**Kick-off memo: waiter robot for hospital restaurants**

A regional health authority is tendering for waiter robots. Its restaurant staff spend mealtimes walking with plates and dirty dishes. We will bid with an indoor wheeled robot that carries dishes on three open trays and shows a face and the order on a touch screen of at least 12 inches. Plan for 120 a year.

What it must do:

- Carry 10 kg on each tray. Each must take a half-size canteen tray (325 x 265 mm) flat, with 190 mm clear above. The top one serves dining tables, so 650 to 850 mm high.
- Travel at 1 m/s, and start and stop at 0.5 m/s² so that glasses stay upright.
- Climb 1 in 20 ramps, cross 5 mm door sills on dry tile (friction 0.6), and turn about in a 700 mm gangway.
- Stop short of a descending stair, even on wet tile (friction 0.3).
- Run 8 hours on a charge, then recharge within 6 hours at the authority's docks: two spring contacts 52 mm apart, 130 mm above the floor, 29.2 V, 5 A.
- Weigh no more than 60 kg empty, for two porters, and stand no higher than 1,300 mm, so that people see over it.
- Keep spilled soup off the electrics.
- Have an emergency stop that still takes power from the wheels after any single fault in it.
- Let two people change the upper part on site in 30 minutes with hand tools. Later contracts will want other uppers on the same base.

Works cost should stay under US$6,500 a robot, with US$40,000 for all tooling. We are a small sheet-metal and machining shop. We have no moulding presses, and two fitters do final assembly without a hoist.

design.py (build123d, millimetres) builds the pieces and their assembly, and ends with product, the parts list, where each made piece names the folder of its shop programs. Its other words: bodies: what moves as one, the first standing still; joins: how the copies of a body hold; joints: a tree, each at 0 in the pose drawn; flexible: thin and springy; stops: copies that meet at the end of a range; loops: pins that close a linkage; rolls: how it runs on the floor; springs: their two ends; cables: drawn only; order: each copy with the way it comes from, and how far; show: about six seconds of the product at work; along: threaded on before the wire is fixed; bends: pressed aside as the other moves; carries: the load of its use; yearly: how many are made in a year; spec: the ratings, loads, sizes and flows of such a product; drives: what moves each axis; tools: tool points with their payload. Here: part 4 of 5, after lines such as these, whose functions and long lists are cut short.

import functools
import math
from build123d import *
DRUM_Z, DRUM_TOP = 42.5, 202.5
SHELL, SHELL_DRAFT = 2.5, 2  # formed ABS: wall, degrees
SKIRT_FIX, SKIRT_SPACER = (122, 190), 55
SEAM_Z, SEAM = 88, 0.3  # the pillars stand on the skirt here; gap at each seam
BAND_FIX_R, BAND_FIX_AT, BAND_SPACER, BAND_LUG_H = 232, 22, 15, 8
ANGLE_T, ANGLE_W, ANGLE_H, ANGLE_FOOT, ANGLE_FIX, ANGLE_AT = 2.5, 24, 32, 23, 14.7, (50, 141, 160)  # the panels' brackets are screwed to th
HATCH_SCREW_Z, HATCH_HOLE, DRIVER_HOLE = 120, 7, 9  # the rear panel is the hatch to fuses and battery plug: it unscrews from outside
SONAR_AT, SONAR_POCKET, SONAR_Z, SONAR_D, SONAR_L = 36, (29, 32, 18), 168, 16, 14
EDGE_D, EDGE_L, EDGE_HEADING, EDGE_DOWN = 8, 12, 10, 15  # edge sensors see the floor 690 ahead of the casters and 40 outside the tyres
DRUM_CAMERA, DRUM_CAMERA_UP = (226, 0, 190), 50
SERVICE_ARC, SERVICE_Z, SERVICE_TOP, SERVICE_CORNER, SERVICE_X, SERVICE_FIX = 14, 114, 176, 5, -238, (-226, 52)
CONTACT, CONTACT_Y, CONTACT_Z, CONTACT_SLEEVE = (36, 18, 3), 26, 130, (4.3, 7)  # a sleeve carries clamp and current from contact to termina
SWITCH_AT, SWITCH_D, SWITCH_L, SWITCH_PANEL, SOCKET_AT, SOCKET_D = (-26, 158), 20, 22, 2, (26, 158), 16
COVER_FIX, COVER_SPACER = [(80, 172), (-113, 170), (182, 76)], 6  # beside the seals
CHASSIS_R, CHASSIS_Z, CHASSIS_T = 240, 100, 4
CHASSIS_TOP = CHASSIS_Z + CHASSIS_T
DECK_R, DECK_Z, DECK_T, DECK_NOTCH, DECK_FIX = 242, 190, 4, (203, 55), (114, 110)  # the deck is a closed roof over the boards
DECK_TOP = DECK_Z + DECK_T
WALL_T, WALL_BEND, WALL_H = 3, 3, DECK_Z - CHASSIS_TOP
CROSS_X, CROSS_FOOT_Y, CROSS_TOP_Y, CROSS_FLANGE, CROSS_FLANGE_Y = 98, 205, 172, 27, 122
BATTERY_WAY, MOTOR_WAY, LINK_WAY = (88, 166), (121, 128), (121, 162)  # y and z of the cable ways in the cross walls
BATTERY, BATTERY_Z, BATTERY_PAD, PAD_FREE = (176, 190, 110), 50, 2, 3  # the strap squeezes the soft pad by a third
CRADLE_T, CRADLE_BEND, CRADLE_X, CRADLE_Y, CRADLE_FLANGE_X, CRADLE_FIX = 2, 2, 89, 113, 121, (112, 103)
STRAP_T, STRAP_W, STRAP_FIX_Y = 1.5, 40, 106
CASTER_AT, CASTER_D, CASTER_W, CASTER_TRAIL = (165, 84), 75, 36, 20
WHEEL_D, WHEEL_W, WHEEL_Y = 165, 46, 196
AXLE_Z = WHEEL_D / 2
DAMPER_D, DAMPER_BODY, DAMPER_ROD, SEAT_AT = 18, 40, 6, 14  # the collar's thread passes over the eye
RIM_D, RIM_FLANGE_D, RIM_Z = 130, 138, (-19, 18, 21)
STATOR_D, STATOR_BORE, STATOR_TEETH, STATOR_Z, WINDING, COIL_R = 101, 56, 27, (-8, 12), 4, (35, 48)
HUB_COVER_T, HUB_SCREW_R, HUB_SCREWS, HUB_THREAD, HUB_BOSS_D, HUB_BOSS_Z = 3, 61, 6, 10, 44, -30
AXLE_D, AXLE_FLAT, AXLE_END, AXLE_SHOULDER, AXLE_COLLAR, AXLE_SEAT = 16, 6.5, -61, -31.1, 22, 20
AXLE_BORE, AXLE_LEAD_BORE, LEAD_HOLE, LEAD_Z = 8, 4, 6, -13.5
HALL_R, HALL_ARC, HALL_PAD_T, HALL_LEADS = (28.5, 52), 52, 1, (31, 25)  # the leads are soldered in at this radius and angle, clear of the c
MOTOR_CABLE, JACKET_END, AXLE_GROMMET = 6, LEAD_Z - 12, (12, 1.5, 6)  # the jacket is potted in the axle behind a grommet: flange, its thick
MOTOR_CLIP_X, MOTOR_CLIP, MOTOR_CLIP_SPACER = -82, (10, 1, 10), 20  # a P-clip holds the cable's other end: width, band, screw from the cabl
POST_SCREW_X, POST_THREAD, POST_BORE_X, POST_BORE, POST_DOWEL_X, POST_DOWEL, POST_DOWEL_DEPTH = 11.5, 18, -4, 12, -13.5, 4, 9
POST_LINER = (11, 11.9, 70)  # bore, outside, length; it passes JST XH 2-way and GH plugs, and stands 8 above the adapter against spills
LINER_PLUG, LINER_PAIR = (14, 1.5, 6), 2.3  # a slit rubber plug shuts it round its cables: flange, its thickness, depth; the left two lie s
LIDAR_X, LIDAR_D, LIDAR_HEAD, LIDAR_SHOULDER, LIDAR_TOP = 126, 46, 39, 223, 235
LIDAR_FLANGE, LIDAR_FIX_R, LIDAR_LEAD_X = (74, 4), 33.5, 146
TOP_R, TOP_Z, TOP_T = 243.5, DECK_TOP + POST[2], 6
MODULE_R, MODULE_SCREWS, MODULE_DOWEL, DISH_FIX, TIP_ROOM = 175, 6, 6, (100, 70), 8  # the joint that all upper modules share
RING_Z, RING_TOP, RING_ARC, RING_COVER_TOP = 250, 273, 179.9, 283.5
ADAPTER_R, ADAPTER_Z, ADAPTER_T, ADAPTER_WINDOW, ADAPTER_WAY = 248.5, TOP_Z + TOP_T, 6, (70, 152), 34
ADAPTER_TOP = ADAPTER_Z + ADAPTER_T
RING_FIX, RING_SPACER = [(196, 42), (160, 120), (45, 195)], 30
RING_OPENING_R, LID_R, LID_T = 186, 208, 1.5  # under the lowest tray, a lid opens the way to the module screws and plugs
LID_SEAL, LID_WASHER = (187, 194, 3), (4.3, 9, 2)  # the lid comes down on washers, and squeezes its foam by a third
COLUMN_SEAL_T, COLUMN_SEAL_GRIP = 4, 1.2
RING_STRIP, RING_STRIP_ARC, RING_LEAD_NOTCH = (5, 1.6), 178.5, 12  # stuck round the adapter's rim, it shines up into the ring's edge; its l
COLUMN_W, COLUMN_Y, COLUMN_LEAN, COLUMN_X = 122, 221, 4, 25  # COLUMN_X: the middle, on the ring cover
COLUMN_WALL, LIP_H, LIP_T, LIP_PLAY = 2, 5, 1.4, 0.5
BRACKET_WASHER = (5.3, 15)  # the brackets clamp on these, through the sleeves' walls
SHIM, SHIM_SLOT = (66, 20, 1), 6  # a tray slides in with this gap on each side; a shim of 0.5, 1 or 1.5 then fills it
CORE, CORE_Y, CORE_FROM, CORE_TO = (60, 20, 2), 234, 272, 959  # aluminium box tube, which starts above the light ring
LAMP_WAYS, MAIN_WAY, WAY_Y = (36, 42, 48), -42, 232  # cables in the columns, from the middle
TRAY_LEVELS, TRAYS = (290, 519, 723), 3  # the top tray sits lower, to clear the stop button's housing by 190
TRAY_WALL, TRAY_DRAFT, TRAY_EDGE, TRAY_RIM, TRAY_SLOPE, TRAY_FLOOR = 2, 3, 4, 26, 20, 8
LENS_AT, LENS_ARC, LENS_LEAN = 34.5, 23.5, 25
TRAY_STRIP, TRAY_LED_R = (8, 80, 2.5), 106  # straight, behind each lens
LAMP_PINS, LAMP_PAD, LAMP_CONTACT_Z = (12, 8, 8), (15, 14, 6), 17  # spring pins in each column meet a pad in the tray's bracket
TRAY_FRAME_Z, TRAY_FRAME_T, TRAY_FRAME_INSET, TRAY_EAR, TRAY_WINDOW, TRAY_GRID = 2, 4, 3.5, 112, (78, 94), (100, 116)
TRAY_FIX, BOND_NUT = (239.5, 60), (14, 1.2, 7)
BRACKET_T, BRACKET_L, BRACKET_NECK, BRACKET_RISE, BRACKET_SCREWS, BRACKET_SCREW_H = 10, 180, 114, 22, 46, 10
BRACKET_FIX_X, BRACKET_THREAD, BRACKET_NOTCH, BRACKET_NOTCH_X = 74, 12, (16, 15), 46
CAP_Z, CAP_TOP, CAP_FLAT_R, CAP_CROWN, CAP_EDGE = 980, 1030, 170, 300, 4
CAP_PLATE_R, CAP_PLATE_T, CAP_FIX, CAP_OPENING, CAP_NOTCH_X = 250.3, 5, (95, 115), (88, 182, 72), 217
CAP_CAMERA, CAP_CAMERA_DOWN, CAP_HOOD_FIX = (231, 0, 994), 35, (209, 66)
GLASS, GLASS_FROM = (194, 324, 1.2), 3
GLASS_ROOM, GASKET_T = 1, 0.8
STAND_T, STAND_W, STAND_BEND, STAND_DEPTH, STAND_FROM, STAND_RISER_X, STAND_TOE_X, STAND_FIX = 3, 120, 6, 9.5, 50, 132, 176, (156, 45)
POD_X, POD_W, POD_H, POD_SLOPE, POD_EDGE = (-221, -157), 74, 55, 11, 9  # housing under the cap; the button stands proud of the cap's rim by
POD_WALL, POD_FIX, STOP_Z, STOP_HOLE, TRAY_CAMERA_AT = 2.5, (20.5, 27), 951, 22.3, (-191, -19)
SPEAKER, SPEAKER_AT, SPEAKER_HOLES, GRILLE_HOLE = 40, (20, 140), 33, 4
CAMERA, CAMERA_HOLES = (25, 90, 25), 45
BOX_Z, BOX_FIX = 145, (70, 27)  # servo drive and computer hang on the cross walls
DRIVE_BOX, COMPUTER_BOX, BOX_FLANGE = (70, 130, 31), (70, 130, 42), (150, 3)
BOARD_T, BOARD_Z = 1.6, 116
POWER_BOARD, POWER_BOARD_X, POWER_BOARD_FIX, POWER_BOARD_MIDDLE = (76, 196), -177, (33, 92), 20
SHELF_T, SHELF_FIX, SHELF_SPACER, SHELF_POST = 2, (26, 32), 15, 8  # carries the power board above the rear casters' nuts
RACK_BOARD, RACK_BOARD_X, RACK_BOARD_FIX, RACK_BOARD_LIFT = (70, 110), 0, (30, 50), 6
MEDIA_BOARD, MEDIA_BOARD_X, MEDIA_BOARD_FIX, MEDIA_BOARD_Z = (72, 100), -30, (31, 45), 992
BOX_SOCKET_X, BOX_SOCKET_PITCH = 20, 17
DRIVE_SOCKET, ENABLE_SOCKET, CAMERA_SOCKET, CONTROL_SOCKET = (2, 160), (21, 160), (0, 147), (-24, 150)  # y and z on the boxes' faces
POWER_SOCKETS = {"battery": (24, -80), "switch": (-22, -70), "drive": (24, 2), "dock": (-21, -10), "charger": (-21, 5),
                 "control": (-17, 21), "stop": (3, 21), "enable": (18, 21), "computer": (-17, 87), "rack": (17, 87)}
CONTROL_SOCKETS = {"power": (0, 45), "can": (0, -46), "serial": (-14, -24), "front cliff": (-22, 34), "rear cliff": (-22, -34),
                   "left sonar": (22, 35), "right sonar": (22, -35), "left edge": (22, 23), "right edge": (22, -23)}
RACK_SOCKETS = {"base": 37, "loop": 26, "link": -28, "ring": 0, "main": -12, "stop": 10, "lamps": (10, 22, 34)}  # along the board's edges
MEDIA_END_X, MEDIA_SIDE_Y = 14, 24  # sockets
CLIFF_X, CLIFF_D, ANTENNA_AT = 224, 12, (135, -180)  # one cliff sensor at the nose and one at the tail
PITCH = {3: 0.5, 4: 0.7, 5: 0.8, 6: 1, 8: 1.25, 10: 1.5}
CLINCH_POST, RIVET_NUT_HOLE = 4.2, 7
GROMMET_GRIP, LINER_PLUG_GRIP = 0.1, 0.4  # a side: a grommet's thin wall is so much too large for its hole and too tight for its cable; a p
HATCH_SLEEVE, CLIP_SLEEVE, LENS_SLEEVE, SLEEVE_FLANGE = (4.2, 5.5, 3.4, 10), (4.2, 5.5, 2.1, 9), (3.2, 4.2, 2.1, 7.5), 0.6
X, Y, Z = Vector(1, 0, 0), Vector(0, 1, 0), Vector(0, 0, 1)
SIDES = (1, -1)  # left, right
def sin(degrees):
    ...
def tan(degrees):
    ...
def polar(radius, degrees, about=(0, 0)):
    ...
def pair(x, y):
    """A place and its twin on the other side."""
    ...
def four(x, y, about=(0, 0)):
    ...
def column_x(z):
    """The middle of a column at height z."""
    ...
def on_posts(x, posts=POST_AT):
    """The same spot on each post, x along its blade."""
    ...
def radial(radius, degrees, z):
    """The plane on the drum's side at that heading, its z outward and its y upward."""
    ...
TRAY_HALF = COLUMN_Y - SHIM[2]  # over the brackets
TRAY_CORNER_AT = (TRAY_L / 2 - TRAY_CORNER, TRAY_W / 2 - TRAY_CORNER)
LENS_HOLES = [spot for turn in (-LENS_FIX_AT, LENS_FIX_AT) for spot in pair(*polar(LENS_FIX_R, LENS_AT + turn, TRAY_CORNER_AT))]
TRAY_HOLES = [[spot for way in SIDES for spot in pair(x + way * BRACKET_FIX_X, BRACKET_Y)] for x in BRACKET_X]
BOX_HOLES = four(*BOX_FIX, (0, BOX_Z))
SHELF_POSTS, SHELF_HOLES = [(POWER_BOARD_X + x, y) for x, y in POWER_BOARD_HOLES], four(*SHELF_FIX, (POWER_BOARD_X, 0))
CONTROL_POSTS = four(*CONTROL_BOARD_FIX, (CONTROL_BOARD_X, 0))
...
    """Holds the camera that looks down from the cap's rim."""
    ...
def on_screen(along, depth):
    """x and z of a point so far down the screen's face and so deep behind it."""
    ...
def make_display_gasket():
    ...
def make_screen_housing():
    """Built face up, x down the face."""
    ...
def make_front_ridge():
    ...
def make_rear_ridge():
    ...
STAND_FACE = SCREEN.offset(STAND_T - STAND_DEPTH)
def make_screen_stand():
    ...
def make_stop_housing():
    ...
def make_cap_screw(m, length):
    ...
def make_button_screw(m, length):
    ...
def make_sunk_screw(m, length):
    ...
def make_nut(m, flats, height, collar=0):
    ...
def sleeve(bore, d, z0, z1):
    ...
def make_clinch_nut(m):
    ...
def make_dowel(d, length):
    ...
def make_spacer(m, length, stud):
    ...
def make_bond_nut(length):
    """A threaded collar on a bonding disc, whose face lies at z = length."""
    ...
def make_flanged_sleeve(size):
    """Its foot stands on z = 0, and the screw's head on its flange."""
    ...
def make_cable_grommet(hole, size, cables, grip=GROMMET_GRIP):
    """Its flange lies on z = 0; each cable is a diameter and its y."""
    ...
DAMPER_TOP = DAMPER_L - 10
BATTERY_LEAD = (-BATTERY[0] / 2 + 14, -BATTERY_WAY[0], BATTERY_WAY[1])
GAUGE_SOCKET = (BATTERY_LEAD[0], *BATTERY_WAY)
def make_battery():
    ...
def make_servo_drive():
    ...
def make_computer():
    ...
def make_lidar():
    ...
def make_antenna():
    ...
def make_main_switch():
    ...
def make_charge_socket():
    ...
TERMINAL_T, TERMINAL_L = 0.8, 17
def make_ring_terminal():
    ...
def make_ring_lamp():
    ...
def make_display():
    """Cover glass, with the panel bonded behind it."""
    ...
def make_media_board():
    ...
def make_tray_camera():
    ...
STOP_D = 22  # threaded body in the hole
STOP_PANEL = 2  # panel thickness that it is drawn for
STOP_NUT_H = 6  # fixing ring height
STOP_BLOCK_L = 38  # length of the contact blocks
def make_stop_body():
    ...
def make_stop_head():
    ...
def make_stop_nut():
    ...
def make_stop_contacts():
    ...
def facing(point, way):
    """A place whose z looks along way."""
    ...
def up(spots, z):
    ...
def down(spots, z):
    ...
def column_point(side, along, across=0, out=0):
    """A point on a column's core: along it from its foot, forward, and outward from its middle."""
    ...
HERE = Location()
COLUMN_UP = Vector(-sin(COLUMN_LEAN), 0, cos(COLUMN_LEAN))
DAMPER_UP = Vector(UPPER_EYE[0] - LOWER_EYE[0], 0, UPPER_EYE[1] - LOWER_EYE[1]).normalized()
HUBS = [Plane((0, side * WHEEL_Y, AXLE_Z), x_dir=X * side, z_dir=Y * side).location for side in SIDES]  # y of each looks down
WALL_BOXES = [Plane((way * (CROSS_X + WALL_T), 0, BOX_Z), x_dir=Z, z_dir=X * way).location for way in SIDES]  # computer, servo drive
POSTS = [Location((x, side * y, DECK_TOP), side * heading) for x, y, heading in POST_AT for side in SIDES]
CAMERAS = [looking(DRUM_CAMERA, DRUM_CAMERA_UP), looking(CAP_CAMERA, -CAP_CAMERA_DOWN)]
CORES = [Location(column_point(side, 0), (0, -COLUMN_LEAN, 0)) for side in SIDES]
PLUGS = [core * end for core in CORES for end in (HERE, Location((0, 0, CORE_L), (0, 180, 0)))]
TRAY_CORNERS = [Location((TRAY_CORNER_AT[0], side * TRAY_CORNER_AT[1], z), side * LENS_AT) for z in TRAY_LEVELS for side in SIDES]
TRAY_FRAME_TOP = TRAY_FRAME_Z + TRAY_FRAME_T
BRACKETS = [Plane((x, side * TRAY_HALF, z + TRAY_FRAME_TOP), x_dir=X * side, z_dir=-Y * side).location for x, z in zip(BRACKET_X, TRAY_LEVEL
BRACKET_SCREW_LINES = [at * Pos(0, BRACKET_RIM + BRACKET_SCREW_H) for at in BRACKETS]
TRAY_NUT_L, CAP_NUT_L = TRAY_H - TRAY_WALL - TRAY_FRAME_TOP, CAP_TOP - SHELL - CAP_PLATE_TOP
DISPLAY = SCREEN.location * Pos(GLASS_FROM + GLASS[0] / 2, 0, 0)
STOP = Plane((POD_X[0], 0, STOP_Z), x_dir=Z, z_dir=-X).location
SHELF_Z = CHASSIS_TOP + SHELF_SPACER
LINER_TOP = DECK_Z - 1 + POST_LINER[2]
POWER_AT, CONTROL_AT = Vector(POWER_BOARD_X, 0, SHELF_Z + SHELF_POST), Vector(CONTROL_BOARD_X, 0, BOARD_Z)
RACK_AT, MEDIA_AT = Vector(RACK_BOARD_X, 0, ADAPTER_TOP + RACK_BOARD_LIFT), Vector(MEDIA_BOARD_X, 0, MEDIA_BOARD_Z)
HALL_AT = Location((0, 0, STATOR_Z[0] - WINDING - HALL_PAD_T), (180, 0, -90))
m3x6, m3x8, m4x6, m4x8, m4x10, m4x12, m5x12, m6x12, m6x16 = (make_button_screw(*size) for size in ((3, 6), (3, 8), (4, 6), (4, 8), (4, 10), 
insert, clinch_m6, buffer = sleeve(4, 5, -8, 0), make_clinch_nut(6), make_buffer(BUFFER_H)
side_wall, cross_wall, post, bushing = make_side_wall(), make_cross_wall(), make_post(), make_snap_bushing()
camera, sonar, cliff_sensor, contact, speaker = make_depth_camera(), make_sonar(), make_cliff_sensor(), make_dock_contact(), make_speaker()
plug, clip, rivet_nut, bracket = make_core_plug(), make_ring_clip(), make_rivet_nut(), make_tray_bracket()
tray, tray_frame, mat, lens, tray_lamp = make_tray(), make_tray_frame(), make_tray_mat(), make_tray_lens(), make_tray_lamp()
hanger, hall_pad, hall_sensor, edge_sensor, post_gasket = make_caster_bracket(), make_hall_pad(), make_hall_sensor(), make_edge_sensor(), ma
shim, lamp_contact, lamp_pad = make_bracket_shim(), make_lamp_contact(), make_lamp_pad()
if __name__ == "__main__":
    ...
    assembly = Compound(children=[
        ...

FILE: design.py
        *[at * m4x8 for at in up(MOTOR_CLIP_HOLES, CHASSIS_TOP + MOTOR_CLIP_SPACER + 2 * MOTOR_CLIP[1])],  # Cable clip screw
        Pos(0, 0, BATTERY_Z - BATTERY_PAD - CRADLE_T) * make_battery_cradle(),  # Battery cradle-1
        *[at * make_clinch_nut(4) for at in down(pair(0, STRAP_FIX_Y), BATTERY_Z - BATTERY_PAD - CRADLE_T)],  # Strap nut
        Pos(0, 0, BATTERY_Z - BATTERY_PAD) * make_battery_pad(),  # Battery pad-1
        Pos(0, 0, BATTERY_Z) * make_battery(),  # Battery-1
        Pos(0, 0, BATTERY_Z - BATTERY_PAD) * make_battery_strap(),  # Battery strap-1
        *[at * m4x6 for at in up(pair(0, STRAP_FIX_Y), BATTERY_Z - BATTERY_PAD + STRAP_T)],  # Strap screw
        *[at * m6x12 for at in down(four(*CRADLE_FIX), CHASSIS_Z - CRADLE_T)],  # Cradle screw
        WALL_BOXES[0] * make_computer(),  # Navigation computer-1
        WALL_BOXES[1] * make_servo_drive(),  # Servo drive-1
        *[facing((way * (CROSS_X + WALL_T + BOX_FLANGE[1]), y, z), X * way) * m4x8 for way in SIDES for y, z in BOX_HOLES],  # Box screw
        *[at * make_spacer(4, SHELF_SPACER, 6) for at in up(SHELF_HOLES, CHASSIS_TOP)],  # Shelf spacer
        Pos(POWER_BOARD_X, 0, SHELF_Z) * make_board_shelf(),  # Board shelf-1
        *[at * sleeve(3, CLINCH_POST, 0, SHELF_POST) for at in up(SHELF_POSTS, SHELF_Z)],  # Shelf post
        *[at * m4x8 for at in up(SHELF_HOLES, SHELF_Z + SHELF_T)],  # Shelf screw
        Pos(POWER_AT) * make_power_board(),  # Power board-1
        Pos(CONTROL_AT) * make_control_board(),  # Control board-1
        *[at * m3x6 for at in up(SHELF_POSTS, POWER_AT.Z + BOARD_T) + up(CONTROL_POSTS, BOARD_Z + BOARD_T)],  # Board screw
        *[at * cliff_sensor for at in up(CLIFF_HOLES, CHASSIS_Z)],  # Cliff sensor
        Pos(*ANTENNA_AT, CHASSIS_TOP) * make_antenna(),  # Antenna-1
        HERE * make_service_panel(),  # Service panel-1
        *[at * m4x8 for at in up(pair(*SERVICE_FIX), CHASSIS_TOP + 4)],  # Service screw
        *[Plane((SERVICE_X, side * CONTACT_Y, CONTACT_Z), x_dir=Y, z_dir=-X).location * contact for side in SIDES],  # Dock contact
        *[facing((SERVICE_X - CONTACT[2], side * CONTACT_Y, CONTACT_Z), -X) * make_sunk_screw(4, 16) for side in SIDES],  # Contact screw
        *[facing((SERVICE_X, side * CONTACT_Y, CONTACT_Z), X) * sleeve(*CONTACT_SLEEVE, 0, 3) for side in SIDES],  # Contact sleeve
        *[Plane((SERVICE_X + 3, side * CONTACT_Y, CONTACT_Z), x_dir=-Y * side, z_dir=X).location * make_ring_terminal() for side in SIDES],  # Ring terminal
        *[facing((SERVICE_X + 3 + TERMINAL_T, side * CONTACT_Y, CONTACT_Z), X) * make_nut(4, 7, 3.2) for side in SIDES],  # Contact nut
        facing((SERVICE_X, *SWITCH_AT), -X) * make_main_switch(),  # Main switch-1
        facing((SERVICE_X, *SOCKET_AT), -X) * make_charge_socket(),  # Charge socket-1
        facing((SERVICE_X + 3, *SOCKET_AT), X) * make_nut(SOCKET_D, 19, 3),  # Socket nut-1
        Pos(0, 0, DECK_Z) * make_deck(),  # Deck-1
        *[at * m6x12 for at in up(four(*DECK_FIX), DECK_TOP)],  # Deck screw
        *[at * post for at in POSTS],  # Post
        *[at * make_dowel(4, 12) for at in up(on_posts(POST_DOWEL_X), DECK_TOP - 3.5)],  # Post dowel
        *[at * sleeve(*POST_LINER[:2], -POST_LINER[2], 0) for at in up(POST_WAYS, LINER_TOP)],  # Cable liner
        Pos(*POST_WAYS[0], LINER_TOP) * make_cable_grommet(POST_LINER[0], LINER_PLUG, [(4, LINER_PAIR), (3.5, -LINER_PAIR)], LINER_PLUG_GRIP),  # Left liner plug-1
        Pos(*POST_WAYS[1], LINER_TOP) * make_cable_grommet(POST_LINER[0], LINER_PLUG, [(5, 0)], LINER_PLUG_GRIP),  # Right liner plug-1
        *[at * make_cap_screw(8, 20) for at in down(on_posts(POST_SCREW_X), DECK_Z)],  # Post screw

        Pos(LIDAR_X, 0, DECK_TOP) * make_lidar(),  # Lidar-1
        *[at * m3x8 for at in up(LIDAR_HOLES, DECK_TOP + LIDAR_FLANGE[1])],  # Lidar screw
        *[at * post_gasket for at in POSTS],  # Post gasket
        Pos(LIDAR_X, 0, DECK_TOP + LIDAR_FLANGE[1]) * make_lidar_gasket(),  # Lidar gasket-1
        Pos(0, 0, DECK_TOP) * make_hood_gasket(),  # Hood gasket-1
        HERE * make_sensor_band(),  # Sensor band-1
        *[seat.location * sonar for seat in sonar_seats()],  # Sonar
        *[face.location * edge_sensor for face in edge_faces()],  # Edge sensor
        *[face.location * camera for face in CAMERAS],  # Depth camera
        *[face.location * at * m3x8 for face in CAMERAS for at in down(pair(0, CAMERA_HOLES / 2), -CAMERA[2] - 3)],  # Camera screw
        CAMERAS[0].location * make_pane_gasket(),  # Pane gasket-1
        CAMERAS[0].offset(GASKET_T).location * make_camera_pane(),  # Camera pane-1
        HERE * make_left_pillar(),  # Left pillar-1
        HERE * make_right_pillar(),  # Right pillar-1
        *[at * insert for at in up(PILLAR_HOLES, DECK_Z)],  # Shell insert
        *[at * m4x10 for at in up(PILLAR_HOLES, DECK_TOP)],  # Shell screw
        HERE * make_front_panel(),  # Front panel-1
        HERE * make_rear_panel(),  # Rear panel-1
        *[Location((*polar(ANGLE_R, a), CHASSIS_Z - ANGLE_T), a) * make_panel_bracket() for a in ANGLE_HEADINGS],  # Panel bracket
        *[at * m4x8 for at in down(ANGLE_HOLES, CHASSIS_Z - ANGLE_T)],  # Panel screw
        *[radial(ANGLE_R, heading, HATCH_SCREW_Z).location * make_flanged_sleeve(HATCH_SLEEVE) for heading in HATCH_HEADINGS],  # Hatch sleeve
        *[radial(ANGLE_R + HATCH_SLEEVE[2] + SLEEVE_FLANGE, heading, HATCH_SCREW_Z).location * m4x8 for heading in HATCH_HEADINGS],  # Hatch screw
        *[at * make_spacer(4, BAND_SPACER, 6) for at in down(BAND_HOLES, DECK_Z)],  # Band spacer
        *[at * make_button_screw(4, 16) for at in down(BAND_HOLES, DECK_Z - BAND_SPACER - BAND_LUG_H)],  # Band screw
        HERE * make_skirt(),  # Skirt-1
        *[at * make_spacer(4, SKIRT_SPACER, 6) for at in down(four(*SKIRT_FIX), CHASSIS_Z)],  # Skirt spacer
        *[at * m4x10 for at in down(four(*SKIRT_FIX), DRUM_Z)],  # Skirt screw
        HERE * make_drum_cover(),  # Drum cover-1
        *[at * make_spacer(3, COVER_SPACER, 5) for at in up(COVER_HOLES, DECK_TOP)],  # Cover spacer
        *[at * m3x6 for at in up(COVER_HOLES, DRUM_TOP)],  # Cover screw
        Pos(0, 0, TOP_Z) * make_top_plate(),  # Top plate-1
        *[at * make_sunk_screw(8, 20) for at in up(on_posts(POST_SCREW_X), ADAPTER_Z)],  # Top plate screw
        *[at * make_dowel(MODULE_DOWEL, 10) for at in up(MODULE_DOWELS, TOP_Z + 0.5)],  # Module dowel
        HERE * make_ring_dish(),  # Ring dish-1
        *[at * m4x8 for at in down(four(*DISH_FIX), TOP_Z - SHELL)],  # Dish screw
        Pos(0, 0, ADAPTER_Z) * make_adapter(),  # Adapter-1
        *[at * make_cap_screw(6, 12) for at in up(MODULE_HOLES, ADAPTER_TOP)],  # Module screw
        *[Location((*polar(CLIP_R, a), ADAPTER_TOP), a) * clip for a in CLIP_HEADINGS],  # Ring clip
        *[at * make_flanged_sleeve(CLIP_SLEEVE) for at in up(CLIP_HOLES, ADAPTER_TOP)],  # Clip sleeve
        *[at * m4x8 for at in up(CLIP_HOLES, ADAPTER_TOP + CLIP_SLEEVE[2] + SLEEVE_FLANGE)],  # Clip screw
        Pos(0, 0, RING_Z - RING_STRIP[0]) * make_ring_lamp(),  # Ring lamp-1
        Pos(0, 0, RING_Z + SEAM) * make_light_ring(),  # Light ring-1
        Pos(RACK_AT) * make_rack_board(),  # Rack board-1
        *[at * make_spacer(3, RACK_BOARD_LIFT, 5) for at in up(RACK_BOARD_HOLES, ADAPTER_TOP)],  # Rack board spacer
        *[at * m3x6 for at in up(RACK_BOARD_HOLES, RACK_AT.Z + BOARD_T)],  # Rack board screw
        HERE * make_ring_cover(),  # Ring cover-1
        *[at * make_spacer(4, RING_SPACER, 5) for at in up(RING_HOLES, ADAPTER_TOP)],  # Ring spacer
        *[Location((0, 0, COLUMN_SEAL_Z - side * COLUMN_SEAL_T / 2), (90 - 90 * side, 0, 0)) * make_column_gasket() for side in SIDES],  # Column gasket
        Pos(0, 0, RING_COVER_TOP) * make_lid_gasket(),  # Lid gasket-1
        *[at * sleeve(*LID_WASHER[:2], 0, LID_WASHER[2]) for at in up(RING_HOLES, RING_COVER_TOP)],  # Lid washer
        Pos(0, 0, RING_COVER_TOP + LID_WASHER[2]) * make_ring_lid(),  # Ring lid-1
        *[at * m4x12 for at in up(RING_HOLES, RING_COVER_TOP + LID_WASHER[2] + LID_T)],  # Ring cover screw
        CORES[0] * make_left_core(),  # Left core-1
        CORES[1] * make_right_core(),  # Right core-1
        *[at * plug for at in PLUGS],  # Core plug
        *[facing(column_point(side, along, 0, CORE[1] / 2), Y * side) * m5x12 for side in SIDES for along in CORE_CROSS],  # Plug screw
        *[facing(column_point(side, along, across, -CORE[1] / 2), -Y * side) * rivet_nut for side in SIDES for across, along in CORE_NUTS],  # Rivet nut
        *[at * make_sunk_screw(6, 16) for at in down(FOOT_HOLES, ADAPTER_Z)],  # Foot screw
        *[at * make_button_screw(6, 20) for at in up(HEAD_HOLES, CAP_PLATE_TOP)],  # Head screw
        HERE * make_left_boot(),  # Left boot-1
        HERE * make_right_boot(),  # Right boot-1
        HERE * make_left_lower_sleeve(),  # Left lower sleeve-1
        HERE * make_right_lower_sleeve(),  # Right lower sleeve-1
        HERE * make_left_upper_sleeve(),  # Left upper sleeve-1
        HERE * make_right_upper_sleeve(),  # Right upper sleeve-1
        HERE * make_left_collar(),  # Left collar-1
        HERE * make_right_collar(),  # Right collar-1
        *[Pos(0, 0, z) * tray for z in TRAY_LEVELS],  # Tray
        *[Pos(0, 0, z + TRAY_FRAME_Z) * tray_frame for z in TRAY_LEVELS],  # Tray frame
        *[Pos(0, 0, z + TRAY_FLOOR) * mat for z in TRAY_LEVELS],  # Tray mat
        *[at * make_bond_nut(TRAY_NUT_L) for z in TRAY_LEVELS for at in up(four(*TRAY_FIX), z + TRAY_FRAME_TOP)],  # Tray nut
        *[at * m4x10 for z in TRAY_LEVELS for at in down(four(*TRAY_FIX), z + TRAY_FRAME_Z)],  # Tray screw
        *[at * lens for at in TRAY_CORNERS],  # Tray lens
        *[at * Pos(TRAY_LED_R, 0, TRAY_FRAME_TOP) * tray_lamp for at in TRAY_CORNERS],  # Tray lamp
        *[at * make_flanged_sleeve(LENS_SLEEVE) for z in TRAY_LEVELS for at in down(LENS_HOLES, z + TRAY_FRAME_Z)],  # Lens sleeve
        *[at * m3x6 for z in TRAY_LEVELS for at in down(LENS_HOLES, z + TRAY_FRAME_Z - LENS_SLEEVE[2] - SLEEVE_FLANGE)],  # Lens screw
        *[at * bracket for at in BRACKETS],  # Tray bracket
        *[at * m5x12 for z, spots in zip(TRAY_LEVELS, TRAY_HOLES) for at in down(spots, z + TRAY_FRAME_Z)],  # Frame screw
        *[at * Pos(end * BRACKET_SCREWS / 2, 0, BRACKET_T) * make_sunk_screw(5, 30) for at in BRACKET_SCREW_LINES for end in SIDES],  # Bracket screw
        *[at * Pos(0, 0, -SHIM[2]) * shim for at in BRACKET_SCREW_LINES],  # Bracket shim
        *[at * Pos(end * BRACKET_SCREWS / 2, 0, -SHIM[2]) * sleeve(*BRACKET_WASHER, -COLUMN_WALL, 0) for at in BRACKET_SCREW_LINES for end in SIDES],  # Bracket washer
        *[at * Pos(side * BRACKET_NOTCH_X, 0) * lamp_pad for at, side in zip(BRACKETS, TRAYS * SIDES)],  # Lamp pad
        *[Plane((x, side * COLUMN_Y, z), x_dir=X * side, z_dir=-Y * side).location * lamp_contact for x, z in LAMP_CONTACTS for side in SIDES],  # Lamp contact
        Pos(0, 0, CAP_Z) * make_cap_plate(),  # Cap plate-1
        HERE * make_cap_shell(),  # Cap shell-1
        *[at * make_bond_nut(CAP_NUT_L) for at in up(four(*CAP_FIX), CAP_PLATE_TOP)],  # Cap nut
        *[at * m4x12 for at in down(four(*CAP_FIX), CAP_Z)],  # Cap screw
        HERE * make_cap_hood(),  # Cap hood-1
        *[at * insert for at in down(pair(*CAP_HOOD_FIX), CAP_PLATE_TOP)],  # Hood insert
        *[at * m4x12 for at in down(pair(*CAP_HOOD_FIX), CAP_Z)],  # Hood screw
        Pos(MEDIA_AT) * make_media_board(),  # Media board-1
        *[at * sleeve(3, CLINCH_POST, 0, MEDIA_BOARD_Z - CAP_Z) for at in up(MEDIA_BOARD_HOLES, CAP_Z)],  # Media post
        *[at * m3x6 for at in up(MEDIA_BOARD_HOLES, MEDIA_BOARD_Z + BOARD_T)],  # Media screw
        *[at * speaker for at in up(pair(*SPEAKER_AT), CAP_PLATE_TOP)],  # Speaker
        *[at * m3x6 for at in up(SPEAKER_SCREWS, CAP_PLATE_TOP + 3)],  # Speaker screw
        HERE * make_stop_housing(),  # Stop housing-1
        *[at * insert for at in up(POD_HOLES, CAP_Z)],  # Housing insert
        *[at * m4x12 for at in up(POD_HOLES, CAP_PLATE_TOP)],  # Housing screw
        STOP * make_stop_body(),  # Stop button body-1
        STOP * make_stop_head(),  # Stop button head-1
        STOP * Pos(0, 0, STOP_PANEL - POD_WALL) * make_stop_nut(),  # Stop button nut-1
        STOP * make_stop_contacts(),  # Stop button contacts-1
        Pos(*TRAY_CAMERA_AT, CAP_Z - POD_H + POD_WALL) * make_tray_camera(),  # Tray camera-1
        SCREEN.location * make_screen_housing(),  # Screen housing-1
        HERE * make_front_ridge(),  # Front ridge-1
        HERE * make_rear_ridge(),  # Rear ridge-1
        HERE * make_screen_stand(),  # Screen stand-1
        *[SCREEN.location * at * sleeve(3, 4, -4, 0) for at in up(VESA_HOLES, -STAND_DEPTH)],  # Screen insert
        *[STAND_FACE.location * at * make_sunk_screw(3, 6) for at in up(VESA_HOLES, 0)],  # Screen screw
        *[at * make_clinch_nut(5) for at in up(pair(*STAND_FIX), CAP_PLATE_TOP + STAND_T)],  # Stand nut
        *[at * m5x12 for at in down(pair(*STAND_FIX), CAP_Z)],  # Stand screw
        DISPLAY * Pos(0, 0, -GLASS[2] - GASKET_T) * make_display_gasket(),  # Display gasket-1
        DISPLAY * make_display(),  # Display-1
    ])


# ---------------------------------------------------------------- cables

BLACK, RED, GREY, BLUE, ORANGE = (f"{colour} rubber" for colour in ("black", "red", "grey", "blue", "orange"))
BEND = 3.15  # radius of a cable's bends, times its diameter


def route(d, points, body="chassis"):
    """The ends of the straights and bends of a cable that follows these corners."""
    points = [Vector(point) for point in points]
    ways = [(b - a).normalized() for a, b in zip(points, points[1:])]
    stations = [(points[0], ways[0])]
    for corner, before, after in zip(points[1:], ways, ways[1:]):
        reach = BEND * d * tan(before.get_angle(after) / 2)
        stations += [(corner - before * reach, before), (corner + after * reach, after)]
    stations.append((points[-1], ways[-1]))
    return [[body, [round(v, 2) for v in at], [round(v, 4) for v in way]] for at, way in stations]


def lead(d, finish, *points, body="chassis"):
    return {"d": d, "finish": finish, "through": route(d, points, body)}


def socket(board, spot, height):
    """From an upright socket on a board up to that height."""
    x, y = board.X + spot[0], board.Y + spot[1]
    return [(x, y, board.Z + BOARD_T), (x, y, height)]


def box_end(way, side, row, y, lift=0):
    """From a socket on an end of the computer (way 1) or the servo drive (-1) out to y."""
    x, z = way * (CROSS_X + WALL_T + BOX_SOCKET_X), BOX_Z + row * BOX_SOCKET_PITCH + lift
    return [(x, side * (DRIVE_BOX[1] / 2 + 4), z), (x, side * y, z)]


def in_column(side, across, z):
    return column_x(z) + across, side * WAY_Y, z


def motor_leads(k, side):
    """One jacket from the drive, through its clip, in a slack loop into the axle, where it is potted; from there three phases, the Hall lines and the encoder's lines."""
    arm, drop_y, fan_z = f"{('left', 'right')[k]} arm", WHEEL_Y + AXLE_END - AXLE_GROMMET[1] - 19.5, JACKET_END
    on_axle = lambda *points: [(HUBS[k] * Pos(point)).position for point in points]
    fixed = route(MOTOR_CABLE, [*box_end(-1, side, -1, MOTOR_WAY[0]), (MOTOR_CLIP_X + MOTOR_CLIP[0] / 2, side * MOTOR_WAY[0], MOTOR_WAY[1])])
    swinging = route(MOTOR_CABLE, [(0, side * drop_y, CHASSIS_TOP), (0, side * drop_y, AXLE_Z), *on_axle((0, 0, fan_z))], arm)
    star_r, star_z = COIL_R[0] - 1.5, STATOR_Z[0] - WINDING + 0.8
    phases = [lead(1.4, colour, *on_axle((x, 0.8, fan_z), (x, 0.8, LEAD_Z + 0.7), (x, 18, LEAD_Z + 0.7), (4 * x, star_r - 5, star_z), (4 * x, star_r, star_z)), body=arm)
              for x, colour in ((-1.5, BLUE), (0, RED), (1.5, ORANGE))]
    hall_z = HALL_AT.position.Z - BOARD_T - 0.6
    return [{"d": MOTOR_CABLE, "finish": BLACK, "through": fixed + swinging}, *phases,
            lead(1.2, GREY, *on_axle((0, 2.3, fan_z), (0, 2.3, hall_z), (0, 16, hall_z), (*polar(HALL_LEADS[0], 90 - HALL_LEADS[1]), hall_z)), body=arm),
            lead(1.2, GREY, *on_axle((0, -0.9, fan_z), (0, -0.9, AXLE_TIP)), body=arm)]


def sensor_leads(k, side):
    name, seat, eye = ("left", "right")[k], sonar_seats()[k], edge_faces()[k]
    sonar_back = [seat.from_local_coords((0, 0, -depth)) for depth in (SONAR_L, SONAR_L + 20)]
    eye_back = [eye.from_local_coords((0, 0, -depth)) for depth in (EDGE_L, EDGE_L + 7)]
    return [lead(3, GREY, *sonar_back, (180, side * 70, 150), *socket(CONTROL_AT, CONTROL_SOCKETS[f"{name} sonar"], 150)[::-1]),
            lead(2, GREY, *eye_back, (150, side * 110, 178), (170, side * 60, 158), *socket(CONTROL_AT, CONTROL_SOCKETS[f"{name} edge"], 158)[::-1])]


def cliff_leads():
    front, rear = ([(x, 0, z) for z in (CHASSIS_Z + 18, top)] for (x, _), top in zip(CLIFF_HOLES, (136, 140)))
    way_y, way_z = -LINK_WAY[0] - 5.5, LINK_WAY[1] - 3
    return [lead(3, GREY, *front, (180, 8, 136), *socket(CONTROL_AT, CONTROL_SOCKETS["front cliff"], 136)[::-1]),
            lead(3, GREY, *rear, (-CLIFF_X, -62, 140), (-190, way_y, way_z), (150, way_y, way_z), (154, -90, 134), *socket(CONTROL_AT, CONTROL_SOCKETS["rear cliff"], 134)[::-1])]


def dock_lead(side):
    x, top = SERVICE_X + 5.2, 150
    return lead(2.4, RED if side > 0 else BLACK, (x, side * (CONTACT_Y - 9), CONTACT_Z), (x, side * 1.3, CONTACT_Z), (x, side * 1.3, top), (x + 15, side * 1.3, top),
                *socket(POWER_AT, (POWER_SOCKETS["dock"][0], POWER_SOCKETS["dock"][1] + side * 2.5), top)[::-1])


def column_lamp_lead(k, side):
    """From the rack board to the spring pins at a tray."""
    across, (x, z), edge_y = LAMP_WAYS[::-1][k], LAMP_CONTACTS[k], side * RACK_SOCKETS["lamps"][k]
    foot, end = in_column(side, across, RING_WAY_Z), (x, side * (COLUMN_Y + LAMP_PINS[2] - 3), z - LAMP_PINS[1] / 2)
    return lead(2.4, GREY, (RACK_FRONT, edge_y, RING_WAY_Z), (foot[0], edge_y, RING_WAY_Z), foot, in_column(side, across, z - 30), (*end[:2], z - 12), end)


def tray_lamp_lead(k, side):
    """From the pad in a bracket to its lamp."""
    x, z = LAMP_CONTACTS[k][0], TRAY_LEVELS[k] + TRAY_FRAME_TOP + LED_LEAD_Z
    tail = [polar(TRAY_STRIP[1] / 2 + past, LENS_AT + 90, polar(TRAY_LED_R, LENS_AT, TRAY_CORNER_AT)) for past in (10, 0)]
    return lead(2, GREY, (x, side * (TRAY_HALF - LAMP_PAD[2]), z), (x, side * 199, z), (150, side * 199, z), *[(u, side * v, z) for u, v in tail])


def stop_lead(side):
    x, edge_x = POD_WAY[0], RACK_AT.X + RACK_SOCKETS["stop"]
    return lead(3, ORANGE, (edge_x, side * RACK_SIDE, RING_WAY_Z), (edge_x, side * 120, RING_WAY_Z), (column_x(RING_WAY_Z) + MAIN_WAY + 3.5, side * 190, RING_WAY_Z),
                in_column(side, MAIN_WAY + 3.5, RING_WAY_Z), in_column(side, MAIN_WAY + 3.5, CAP_WAY_Z + 9), (column_x(CAP_WAY_Z) + MAIN_WAY, side * 195, CAP_WAY_Z + 9),
                (x, side * 70, CAP_WAY_Z), (x, side * 30, CAP_WAY_Z), (x, side * 30, STOP_Z), (x, side * STOP_BLOCK_L / 2, STOP_Z))


def main_lead(side, finish):
    edge_x, end_x = RACK_AT.X + RACK_SOCKETS["main"], MEDIA_AT.X - MEDIA_END_X
    return lead(5, finish, (edge_x, side * RACK_SIDE, RING_WAY_Z), (edge_x, side * 120, RING_WAY_Z), (column_x(RING_WAY_Z) + MAIN_WAY - 3.5, side * 190, RING_WAY_Z),
                in_column(side, MAIN_WAY - 3.5, RING_WAY_Z), in_column(side, MAIN_WAY - 3.5, CAP_WAY_Z), (column_x(CAP_WAY_Z) + MAIN_WAY - 3.5, side * 190, CAP_WAY_Z),
                (end_x, side * 110, CAP_WAY_Z), (end_x, side * MEDIA_BOARD[1] / 2, CAP_WAY_Z))


def up_post(side, z, loop, edge_y, shift=0):
    """From height z down round a drip loop that starts at x = loop, up through a rear post, so far left of its middle, and down again to a socket on the rack board's rear edge."""
    x, y, crest = POST_WAYS[0][0], side * POST_WAYS[0][1] + shift, LINER_TOP + 18
    return [(loop, y, z), (loop, y, DRIP_Z), (x, y, DRIP_Z), (x, y, crest), (-92 + 3 * shift, side * 122, crest), (-75 + 3 * shift, edge_y, RING_WAY_Z), (RACK_REAR, edge_y, RING_WAY_Z)]


def behind(face, *depths):
    return [face.from_local_coords((0, 0, -CAMERA[2] - depth)) for depth in depths]


RING_WAY_Z, CAP_WAY_Z, MEDIA_SIDE_Z = RACK_AT.Z + BOARD_T + 3, MEDIA_AT.Z + BOARD_T + 6, MEDIA_AT.Z + BOARD_T + 4
RACK_FRONT, RACK_REAR, RACK_SIDE = RACK_AT.X + RACK_BOARD[0] / 2 - 2, RACK_AT.X - RACK_BOARD[0] / 2 + 2, RACK_BOARD[1] / 2 - 2
MEDIA_FRONT, MEDIA_REAR = MEDIA_AT.X + MEDIA_BOARD[0] / 2, MEDIA_AT.X - MEDIA_BOARD[0] / 2
DRIVE_FACE, COMPUTER_FACE = -CROSS_X - WALL_T - DRIVE_BOX[2], CROSS_X + WALL_T + COMPUTER_BOX[2]
UPPER_LINK, LOWER_LINK = LINK_WAY[1] + 3.5, LINK_WAY[1] - 3.5
DRIP_Z = CHASSIS_TOP + 10  # the leads from the rack hang lower than every socket
DISPLAY_LEAD = [(x, STAND_W / 2 + 6, z) for x, z in (on_screen(along, 6.5) for along in (175, 238))]
LAMP_END, LED_LEAD_Z = (*polar(ADAPTER_R + RING_STRIP[1] / 2, RING_STRIP_ARC), RING_Z - RING_STRIP[0] / 2), 1.3

CABLES = [
    lead(7, RED, BATTERY_LEAD, (-112, *BATTERY_LEAD[1:]), *socket(POWER_AT, POWER_SOCKETS["battery"], BATTERY_WAY[1])[::-1]),
    lead(3, GREY, GAUGE_SOCKET, *box_end(-1, 1, 1, BATTERY_WAY[0], 4)[::-1]),
    lead(6, RED, (DRIVE_FACE, *DRIVE_SOCKET), *socket(POWER_AT, POWER_SOCKETS["drive"], DRIVE_SOCKET[1])[::-1]),
    lead(3, ORANGE, (DRIVE_FACE, *ENABLE_SOCKET), *socket(POWER_AT, POWER_SOCKETS["enable"], ENABLE_SOCKET[1])[::-1]),
    lead(4, RED, (SERVICE_X + SWITCH_L, *SWITCH_AT), (POWER_AT.X + POWER_SOCKETS["switch"][0], *SWITCH_AT), *socket(POWER_AT, POWER_SOCKETS["switch"], SWITCH_AT[1])[::-1]),
    lead(4, RED, (SERVICE_X + 14, *SOCKET_AT), (SERVICE_X + 22, *SOCKET_AT), *socket(POWER_AT, POWER_SOCKETS["charger"], SOCKET_AT[1])[::-1]),
    *[dock_lead(side) for side in SIDES],
    *[cable for k, side in enumerate(SIDES) for cable in motor_leads(k, side)],
    lead(4, RED, *socket(POWER_AT, POWER_SOCKETS["computer"], UPPER_LINK), (-186, LINK_WAY[0], UPPER_LINK), *box_end(1, 1, 1, LINK_WAY[0], 3.5)[::-1]),
    lead(5, GREY, *socket(POWER_AT, POWER_SOCKETS["control"], LOWER_LINK), (-168, LINK_WAY[0], LOWER_LINK), (125, LINK_WAY[0], LOWER_LINK), *socket(CONTROL_AT, CONTROL_SOCKETS["power"], 140)[::-1]),
    lead(4, BLACK, *socket(POWER_AT, POWER_SOCKETS["rack"], 144), *up_post(1, 144, -152, RACK_SOCKETS["base"], LINER_PAIR)),
    lead(3.5, ORANGE, *socket(POWER_AT, POWER_SOCKETS["stop"], 150), (-170, 100, 150), *up_post(1, 150, -170, RACK_SOCKETS["loop"], -LINER_PAIR)),
    lead(4, GREY, *socket(CONTROL_AT, CONTROL_SOCKETS["can"], 142), (125, -LINK_WAY[0], LOWER_LINK), *box_end(-1, -1, 1, LINK_WAY[0], -3.5)[::-1]),
    lead(5, BLUE, *box_end(1, -1, 1, LINK_WAY[0], 3.5), (-135, -LINK_WAY[0], UPPER_LINK), *up_post(-1, UPPER_LINK, -165, RACK_SOCKETS["link"])),
    lead(3, BLACK, (LIDAR_LEAD_X, 0, DECK_TOP), (LIDAR_LEAD_X, 0, 172), (LIDAR_LEAD_X, 92, BOX_Z), *box_end(1, 1, 0, 92)[::-1]),
    lead(4, BLACK, *behind(CAMERAS[0], 0, (DRUM_CAMERA[2] - CAMERA_SOCKET[1]) / sin(DRUM_CAMERA_UP) - CAMERA[2]), (COMPUTER_FACE, *CAMERA_SOCKET)),
    lead(4, BLACK, (COMPUTER_FACE, *CONTROL_SOCKET), *socket(CONTROL_AT, CONTROL_SOCKETS["serial"], CONTROL_SOCKET[1])[::-1]),
    lead(2, BLACK, *box_end(1, -1, -1, 130), (ANTENNA_AT[0] - 13, ANTENNA_AT[1] + 13, CHASSIS_TOP + 11), (ANTENNA_AT[0] - 5, ANTENNA_AT[1] + 5, CHASSIS_TOP + 11)),
    *[cable for k, side in enumerate(SIDES) for cable in sensor_leads(k, side)],
    *cliff_leads(),
    lead(2, GREY, (RACK_REAR, RACK_SOCKETS["ring"], RING_WAY_Z), (-215, RACK_SOCKETS["ring"], RING_WAY_Z), (-235, -2, LAMP_END[2]), (LAMP_END[0], -2, LAMP_END[2]), LAMP_END),
    *[make(k, side) for make in (column_lamp_lead, tray_lamp_lead) for k in range(TRAYS) for side in SIDES],
    *[stop_lead(side) for side in SIDES],
    main_lead(1, BLACK), main_lead(-1, BLUE),
    *[lead(2.4, GREY, (MEDIA_AT.X + MEDIA_END_X, side * MEDIA_BOARD[1] / 2, CAP_WAY_Z), (MEDIA_AT.X + MEDIA_END_X, side * SPEAKER_AT[1], CAP_WAY_Z), (SPEAKER_AT[0] - 15, side * SPEAKER_AT[1], CAP_WAY_Z)) for side in SIDES],
    lead(4, BLACK, *behind(CAMERAS[1], 0, 12), (175, -72, 1008), (100, -72, MEDIA_SIDE_Z), (45, -MEDIA_SIDE_Y, MEDIA_SIDE_Z), (MEDIA_FRONT, -MEDIA_SIDE_Y, MEDIA_SIDE_Z)),
    lead(3, BLACK, *[(TRAY_CAMERA_AT[0] + 6, -MEDIA_SIDE_Y, z) for z in (CAP_Z - POD_H + POD_WALL + 7, MEDIA_SIDE_Z)], (MEDIA_REAR, -MEDIA_SIDE_Y, MEDIA_SIDE_Z)),
    lead(3, BLACK, *DISPLAY_LEAD, *[(x, DISPLAY_LEAD[1][1], MEDIA_SIDE_Z) for x in (DISPLAY_LEAD[1][0], 70)], (40, MEDIA_SIDE_Y, MEDIA_SIDE_Z), (MEDIA_FRONT, MEDIA_SIDE_Y, MEDIA_SIDE_Z)),
]

# ---------------------------------------------------------------- product

MATT, GLOSS, CYAN = "#2a2f31 paint", "#121517 plastic", "#7fe6ea plastic"
STEEL, ALUMINIUM, SHEET_ALUMINIUM = "mild steel S235", "aluminium 6061-T6", "aluminium 5052-H32"
LEFT_RIGHT = ("left", "right")
CASTER_NAMES = [f"{end} {side} caster" for end in ("front", "rear") for side in LEFT_RIGHT]


def made(material, finish, *names):
    return {name: {"folder": name.lower().replace(" ", "_"), "material": material, "finish": finish} for name in names}


def standard(size, *names, finish="blackened steel"):
    return {name: {"bought": size, "finish": finish} for name in names}


def unit(what, material, finish, grams, *threads):
    return {"bought": what, "material": material, "finish": finish, "grams": grams, **({"threads": list(threads)} if threads else {})}


def thread(male, d, z0, z1, pitch=None, at=(0, 0)):
    return {"male": male, "d": d, "pitch": pitch or PITCH[d], "from": [*at, z0], "to": [*at, z1]}


def spacer(m, length, stud, grams):
    return unit(f"male-female hexagon standoff M{m} x {length} + {stud}, brass", "brass", "nickel", grams, thread(True, m, 0, -stud), thread(False, m, length, length - min(length - 0.8, 10)))


def flanged(size, grams):
    return unit("flanged compression limiter {:g} x {:g} x {:g}, flange {:g}, brass".format(*size), "brass", "blackened steel", grams)


def each(name, count, group=0):
    """The copies of a piece, or one of their groups of that count."""
    return [f"{name}-{group * count + k + 1}" for k in range(count)]


def put(copies, way=None, travel=30, **more):
    return {"put": [copies] if isinstance(copies, str) else copies, **({"from": list(way), "travel": travel} if way is not None else {}), **more}


def group(name, *steps):
    return {"group": name, "steps": list(steps)}


def hub_steps(k, side):
    n, out = k + 1, Y * side
    return [
        group(f"hall {n}", put(f"Hall board-{n}"), put(each("Hall sensor", 3, k), out, 15)),
        group(f"stator {n}", put(f"Axle-{n}"), put(f"Axle grommet-{n}", -out, 15), put(f"Lead potting-{n}", in_place="poured"),
              put([f"Key-{n}", f"Lead sleeve-{n}"], -Z, 15), put(f"Stator carrier-{n}", out, 50), put([f"Stator core-{n}", f"Stator winding-{n}"], out, 50),
              put(f"Hall pad-{n}", -out, 60), put(f"@hall {n}", -out, 60), put(f"Encoder-{n}", out, 10)),
        group(f"rotor {n}", put(f"Hub shell-{n}"), put(f"Encoder magnet-{n}", -out, 60), put([f"Shell bearing outer ring-{n}", f"Shell bearing inner ring-{n}"], -out, 60),
              put(f"Magnet ring-{n}", -out, 50), put(f"Tyre-{n}", -out, 60)),
        group(f"hub lid {n}", put(f"Hub cover-{n}"), put([f"Cover bearing outer ring-{n}", f"Cover bearing inner ring-{n}"], out, 20)),
        # Both inner rings slide onto the axle by hand. Three guide studs in the screws' holes lead the rotor through the cover, so that the magnets can't pull it onto the stator
        group(f"wheel {n}", put(f"@stator {n}"), put(f"@hub lid {n}", -out, 60), put(f"@rotor {n}", out, 70), put(each("Hub screw", HUB_SCREWS, k), -out, 20)),
    ]


def suspension_steps(k, side):
    n, out = k + 1, Y * side
    return [
        group(f"arm {n}", put(f"Swing arm-{n}"), put(f"Pivot bush-{2 * k + 1}", Y, 20), put(f"Pivot bush-{2 * k + 2}", -Y, 20),
              put(f"Caster bracket-{n}", -out, 20), put(each("Tail screw", 2, k), out, 40)),
        put(f"@arm {n}", -Z, 70), put(f"Pivot screw-{n}", out, 70),
        group(f"strut {n}", put([f"Damper body-{n}", f"Damper rod-{n}"]), put(f"Spring-{n}", DAMPER_UP, 80), put(f"Preload collar-{n}", DAMPER_UP, 30), put(f"Collar screw-{n}", out, 10),
              put(f"Damper clevis-{n}", DAMPER_UP, 30), put(f"Eye screw-{n + 2}", out, 50), put(f"Eye nut-{n + 2}", -out, 12)),
        put(f"@strut {n}", Z, 100), put(each("Clevis screw", 2, k), X, 20), put(f"Eye screw-{n}", out, 50), put(f"Eye nut-{n}", -out, 12),
        *hub_steps(k, side), put(f"@wheel {n}", -Z, 130), put(f"Axle clamp-{n}", -Z, 30), put(each("Clamp screw", 4, k), -Z, 30),
        put(f"Cable clip spacer-{n}", Z, 15), put(f"Cable clip-{n}", Z, 15), put(f"Cable clip screw-{n}", Z, 15),
    ]


def core_steps(k, side):
    core = f"{LEFT_RIGHT[k].title()} core-1"
    return group(f"core {k + 1}", put(core), put(each("Rivet nut", 6, k), -Y * side, 20), put(f"Core plug-{2 * k + 1}", -COLUMN_UP, 60), put(f"Core plug-{2 * k + 2}", COLUMN_UP, 60),
                 put(each("Plug screw", 4, k), Y * side, 20))


def sleeve_steps(part):
    """A sleeve of each column goes down over its core, with its spring pins glued in and their leads hanging ahead of it."""
    z0, z1 = COLUMN_ENDS[part:part + 2]
    levels = [k for k, (_, z) in enumerate(LAMP_CONTACTS) if z0 < z < z1]
    for s, side in enumerate(SIDES):
        name, pins = SLEEVES[2 * part + s], [f"Lamp contact-{2 * k + s + 1}" for k in levels]
        if pins:
            yield group(name.lower(), put(f"{name}-1"), put(pins, -Y * side, 20))
        yield put(f"@{name.lower()}" if pins else f"{name}-1", COLUMN_UP, CAP_Z + 15 - z0)


def tray_steps(k):
    n = k + 1
    return [
        group(f"tray shell {n}", put(f"Tray-{n}"), put(each("Tray nut", 4, k), -Z, 35)),
        group(f"tray {n}", put(f"Tray frame-{n}"), put(each("Tray lamp", 2, k) + each("Lamp pad", 2, k), Z, 20), put(each("Tray lens", 2, k), -Z, 20), put(each("Lens sleeve", 4, k), -Z, 10), put(each("Lens screw", 4, k), -Z, 15),
              put(f"@tray shell {n}", Z, 30), put(each("Tray screw", 4, k), -Z, 20), put(each("Tray bracket", 2, k), Z, 50), put(each("Frame screw", 4, k), -Z, 20), put(f"Tray mat-{n}", Z, 30)),
        put(each("Bracket washer", 2, 2 * k), -Y, 10), put(each("Bracket washer", 2, 2 * k + 1), Y, 10),
        put(f"@tray {n}", path=[[0, 0, 22], [560, 0, 0]]),  # in above the spring pins, then down, its ramps pressing them in, onto the ledges
        put(each("Bracket screw", 2, 2 * k), -Y, 40), put(each("Bracket screw", 2, 2 * k + 1), Y, 40), put(each("Bracket shim", 2, k), Z, 30),
    ]


CASTER = f"swivel caster, top plate 77 x 67, {CASTER_D} x {CASTER_W} polyurethane, 60 kg"
DAMPER = "oil damper with eyes, 77 long, 16 stroke, 5 N s/mm, threaded body M18 x 1"
MOTOR = "frameless outer-rotor motor 114 x 20, 27 slots, 30 poles, 24 V 150 W, 4.5 Nm at 4 A, 12 Nm at 11 A"
STOP_BUTTON = "emergency stop button 22 mm, 30 mm head, twist release, 2 NC"
SLEEVES = [f"{side.title()} {part}" for part in ("boot", "lower sleeve", "upper sleeve", "collar") for side in LEFT_RIGHT]

product = {
    "name": "Waiter robot with three trays",
    "yearly": 120,
    "pieces": {
        **made(STEEL, "black paint", "Chassis plate", "Cross wall", "Side wall", "Skirt bow", "Battery cradle", "Battery strap"),
        **made(STEEL, "zinc steel", "Axle clamp", "Panel bracket", "Caster bracket"),
        **made("steel C45", "blackened steel", "Axle"),
        **made("spring steel", "#2f6fb5 paint", "Spring"),
        **made(ALUMINIUM, "aluminium", "Pivot fork", "Swing arm", "Damper clevis", "Preload collar", "Stop post", "Stator carrier", "Core plug", "Deck", "Adapter"),
        **made(ALUMINIUM, "#2a2f31 anodised aluminium", "Hub shell", "Hub cover", "Post", "Top plate", "Tray frame", "Tray bracket", "Cap plate"),
        **made("aluminium 6063-T6", "aluminium", "Left core", "Right core"),
        **made(SHEET_ALUMINIUM, "aluminium", "Board shelf", "Bracket shim"),
        **made(SHEET_ALUMINIUM, MATT, "Ring lid"),
        **made("structural steel S355", "black paint", "Screen stand"),
        **made("brass C260", "nickel", "Dock contact"),
        **made("ABS", MATT, "Skirt", "Drum cover", "Ring dish", "Ring cover", "Tray", "Cap shell"),
        **made("acrylic", GLOSS, "Front panel", "Rear panel"),
        **made("acrylic", CYAN, "Light ring", "Tray lens"),
        **made("acrylic", "clear plastic", "Ring clip", "Camera pane"),
        **made("PA12", MATT, "Left pillar", "Right pillar", *SLEEVES, "Screen housing", "Front ridge", "Rear ridge", "Stop housing"),
        **made("PA12", "#121517 paint", "Sensor band", "Service panel", "Cap hood"),
        **made("foam", "black foam", "Battery pad", "Display gasket", "Post gasket", "Lidar gasket", "Hood gasket", "Pane gasket", "Lid gasket", "Column gasket"),
        **made("silicone", "#33383a rubber", "Tray mat", "Hall pad"),
        **made("FR4", "green", "Hall board", "Power board", "Control board", "Rack board"),
        "Caster plate": unit(CASTER, "zinc steel", "blackened steel", 150),
        "Caster fork": unit(CASTER, "zinc steel", "blackened steel", 170),
        "Caster wheel": unit(CASTER, "rubber", "#45484a rubber", 130),
        "Damper body": unit(DAMPER, "aluminium", "#22262a anodised aluminium", 32, thread(True, DAMPER_D, DAMPER_TOP, DAMPER_TOP - 18, 1)),
        "Damper rod": unit(DAMPER, "steel", "chrome", 24),
        "Pivot bush": unit("flanged plain bush 12 x 14 x 12, flange 20, plastic", "filled pa6 with solid lubricant", "dark grey plastic", 1),
        "Pivot screw": unit("shoulder screw 12 x 40, M10, ISO 7379, 12.9", "alloy steel 12.9", "blackened steel", 58, thread(True, 10, -3, -16)),
        "Eye screw": unit("shoulder screw 6 x 30, M5, ISO 7379, 12.9", "alloy steel 12.9", "blackened steel", 10, thread(True, 5, -2.4, -9.5)),
        **{name: unit("rubber foot with stud 20 x 10, M6 x 15, 17 kg", "rubber", "black rubber", 8, thread(True, 6, 0, 15)) for name in ("Droop stop", "Bump stop")},
        "Dive buffer": unit("rubber buffer with stud 20 x 15, M6 x 15, 45 Shore A, 60 N/mm", "rubber", "black rubber", 10, thread(True, 6, 0, 15)),
        "Stator core": unit(MOTOR, "electrical steel", "steel", 480),
        "Stator winding": unit(MOTOR, "copper", "copper", 260),
        "Magnet ring": unit(MOTOR, "steel", "nickel", 320),
        "Tyre": unit(f"solid rubber tyre, {WHEEL_D} x {WHEEL_W} when stretched onto a rim of {RIM_D}", "rubber", "black rubber", 380),
        "Encoder": unit("on-axis magnetic encoder module 13 mm, 4096 counts, 5 V", "FR4", "green", 1),
        "Hall sensor": unit("bipolar Hall latch SS41F, TO-92S, 4.5 to 24 V", "PA6", "black plastic", 0.1),
        "Encoder magnet": {"bought": "MAGNET 6x2.5"},
        "Key": unit("parallel key DIN 6885 A 6 x 6 x 14", "steel C45", "steel", 4),
        **standard("BEARING 6003", "Cover bearing inner ring", "Cover bearing outer ring", finish="steel"),  # 2RS
        **standard("BEARING 6002", "Shell bearing inner ring", "Shell bearing outer ring", finish="steel"),  # 2RS
        "Battery": unit("LiFePO4 battery pack 25.6 V 20 Ah, 40 A, with BMS protection, thermistor and coulomb-counting gauge on an isolated CAN socket, lead with XT60", "ABS", "#2456a6 plastic", 5400),
        "Servo drive": unit("two-channel hub servo drive 24 V, 2 x 15 A (30 A peak), CAN in and out, own 12 V logic supply, two enable inputs", "aluminium", "#22262a anodised aluminium", 380),
        "Navigation computer": unit("fanless navigation computer with Wi-Fi, 12 V 18 W", "aluminium", "aluminium", 560),
        "Media board": unit("media board, quad core, 4 GB, eDP and audio amplifier, 12 V 8 W", "FR4", "#1d5a34 plastic", 85),
        "Lidar": unit("2D lidar 905 nm, 360 degrees, 25 m, 5 V 1.5 W", "PC", "#15181a plastic", 110),
        "Depth camera": unit("stereo depth camera 90 x 25 x 25, USB 3, 5 V 2 W", "aluminium", "#15181a plastic", 72, *[thread(False, 3, -CAMERA[2], 6 - CAMERA[2], at=at) for at in pair(0, CAMERA_HOLES / 2)]),
        "Tray camera": unit("USB camera module 16 x 16, wide lens, 5 V 0.5 W", "PC", "black plastic", 6),
        "Sonar": unit("ultrasonic range sensor 16 mm, 40 kHz, 5 V", "ABS", "black plastic", 9),
        "Cliff sensor": unit("infrared time-of-flight cliff sensor M12 x 1, 5 V", "PA6", "black plastic", 12, thread(True, CLIFF_D, 0, 14, 1)),
        "Edge sensor": unit("infrared time-of-flight range sensor 8 x 12, narrow beam, 4 m, 5 V", "PA6", "black plastic", 3),
        "Antenna": unit("Wi-Fi rod antenna 2.4 and 5 GHz, stud M6", "ABS", "black plastic", 14, thread(True, 6, 0, -CHASSIS_T)),
        "Main switch": unit("round snap-in rocker switch, hole 20, 10 A", "PA6", "black plastic", 5),
        "Charge socket": unit("GX aviation connector, 16 mm panel socket, 2 pins, 7 A", "zinc", "nickel", 11, thread(True, SOCKET_D, 0, -14, 1)),
        "Socket nut": unit("panel nut M16 x 1", "brass", "nickel", 3, thread(False, SOCKET_D, 0, 3, 1)),
        "Ring lamp": unit("side-emitting LED strip 5 mm, 120 LEDs a metre, cyan, 12 V 8 W, self-adhesive", "silicone", CYAN, 20),
        "Tray lamp": unit("side-emitting LED strip 8 x 80, cyan, 12 V 0.6 W, self-adhesive", "silicone", CYAN, 3),
        "Lamp contact": unit("spring-pin connector, 2 poles, domed pins, 2 mm travel, 2 A", "PA6", "black plastic", 1.5),
        "Lamp pad": unit("target pad connector for spring pins, 2 poles, 2 A", "PA6", "black plastic", 2),
        "Speaker": unit("square-flange mini loudspeaker 40 x 20 deep, 4 ohm 3 W", "steel", "black plastic", 42),
        "Display": unit("13.3 inch touch display 1920 x 1080 with cover glass, eDP, 12 V 6 W", "glass", "#2b3d41 plastic", 445),
        "Stop button body": unit(STOP_BUTTON, "pa6", "yellow plastic", 14, thread(True, STOP_D, -13, -0.5, 1.5)),
        "Stop button head": unit(STOP_BUTTON, "pa6", "red plastic", 9),
        "Stop button nut": unit(STOP_BUTTON, "pa6", "grey plastic", 4, thread(False, STOP_D, -STOP_PANEL - STOP_NUT_H, -STOP_PANEL, 1.5)),
        "Stop button contacts": unit(STOP_BUTTON, "pa6", "grey plastic", 28),
        "Snap bushing": {**unit("nylon snap bushing, hole 22.2, bore 19, sheet to 3.2", "PA6", "black plastic", 1), "flexible": True},
        "Lead sleeve": unit("braided polyamide sleeving, bore 5", "PA6", "white plastic", 0.1),
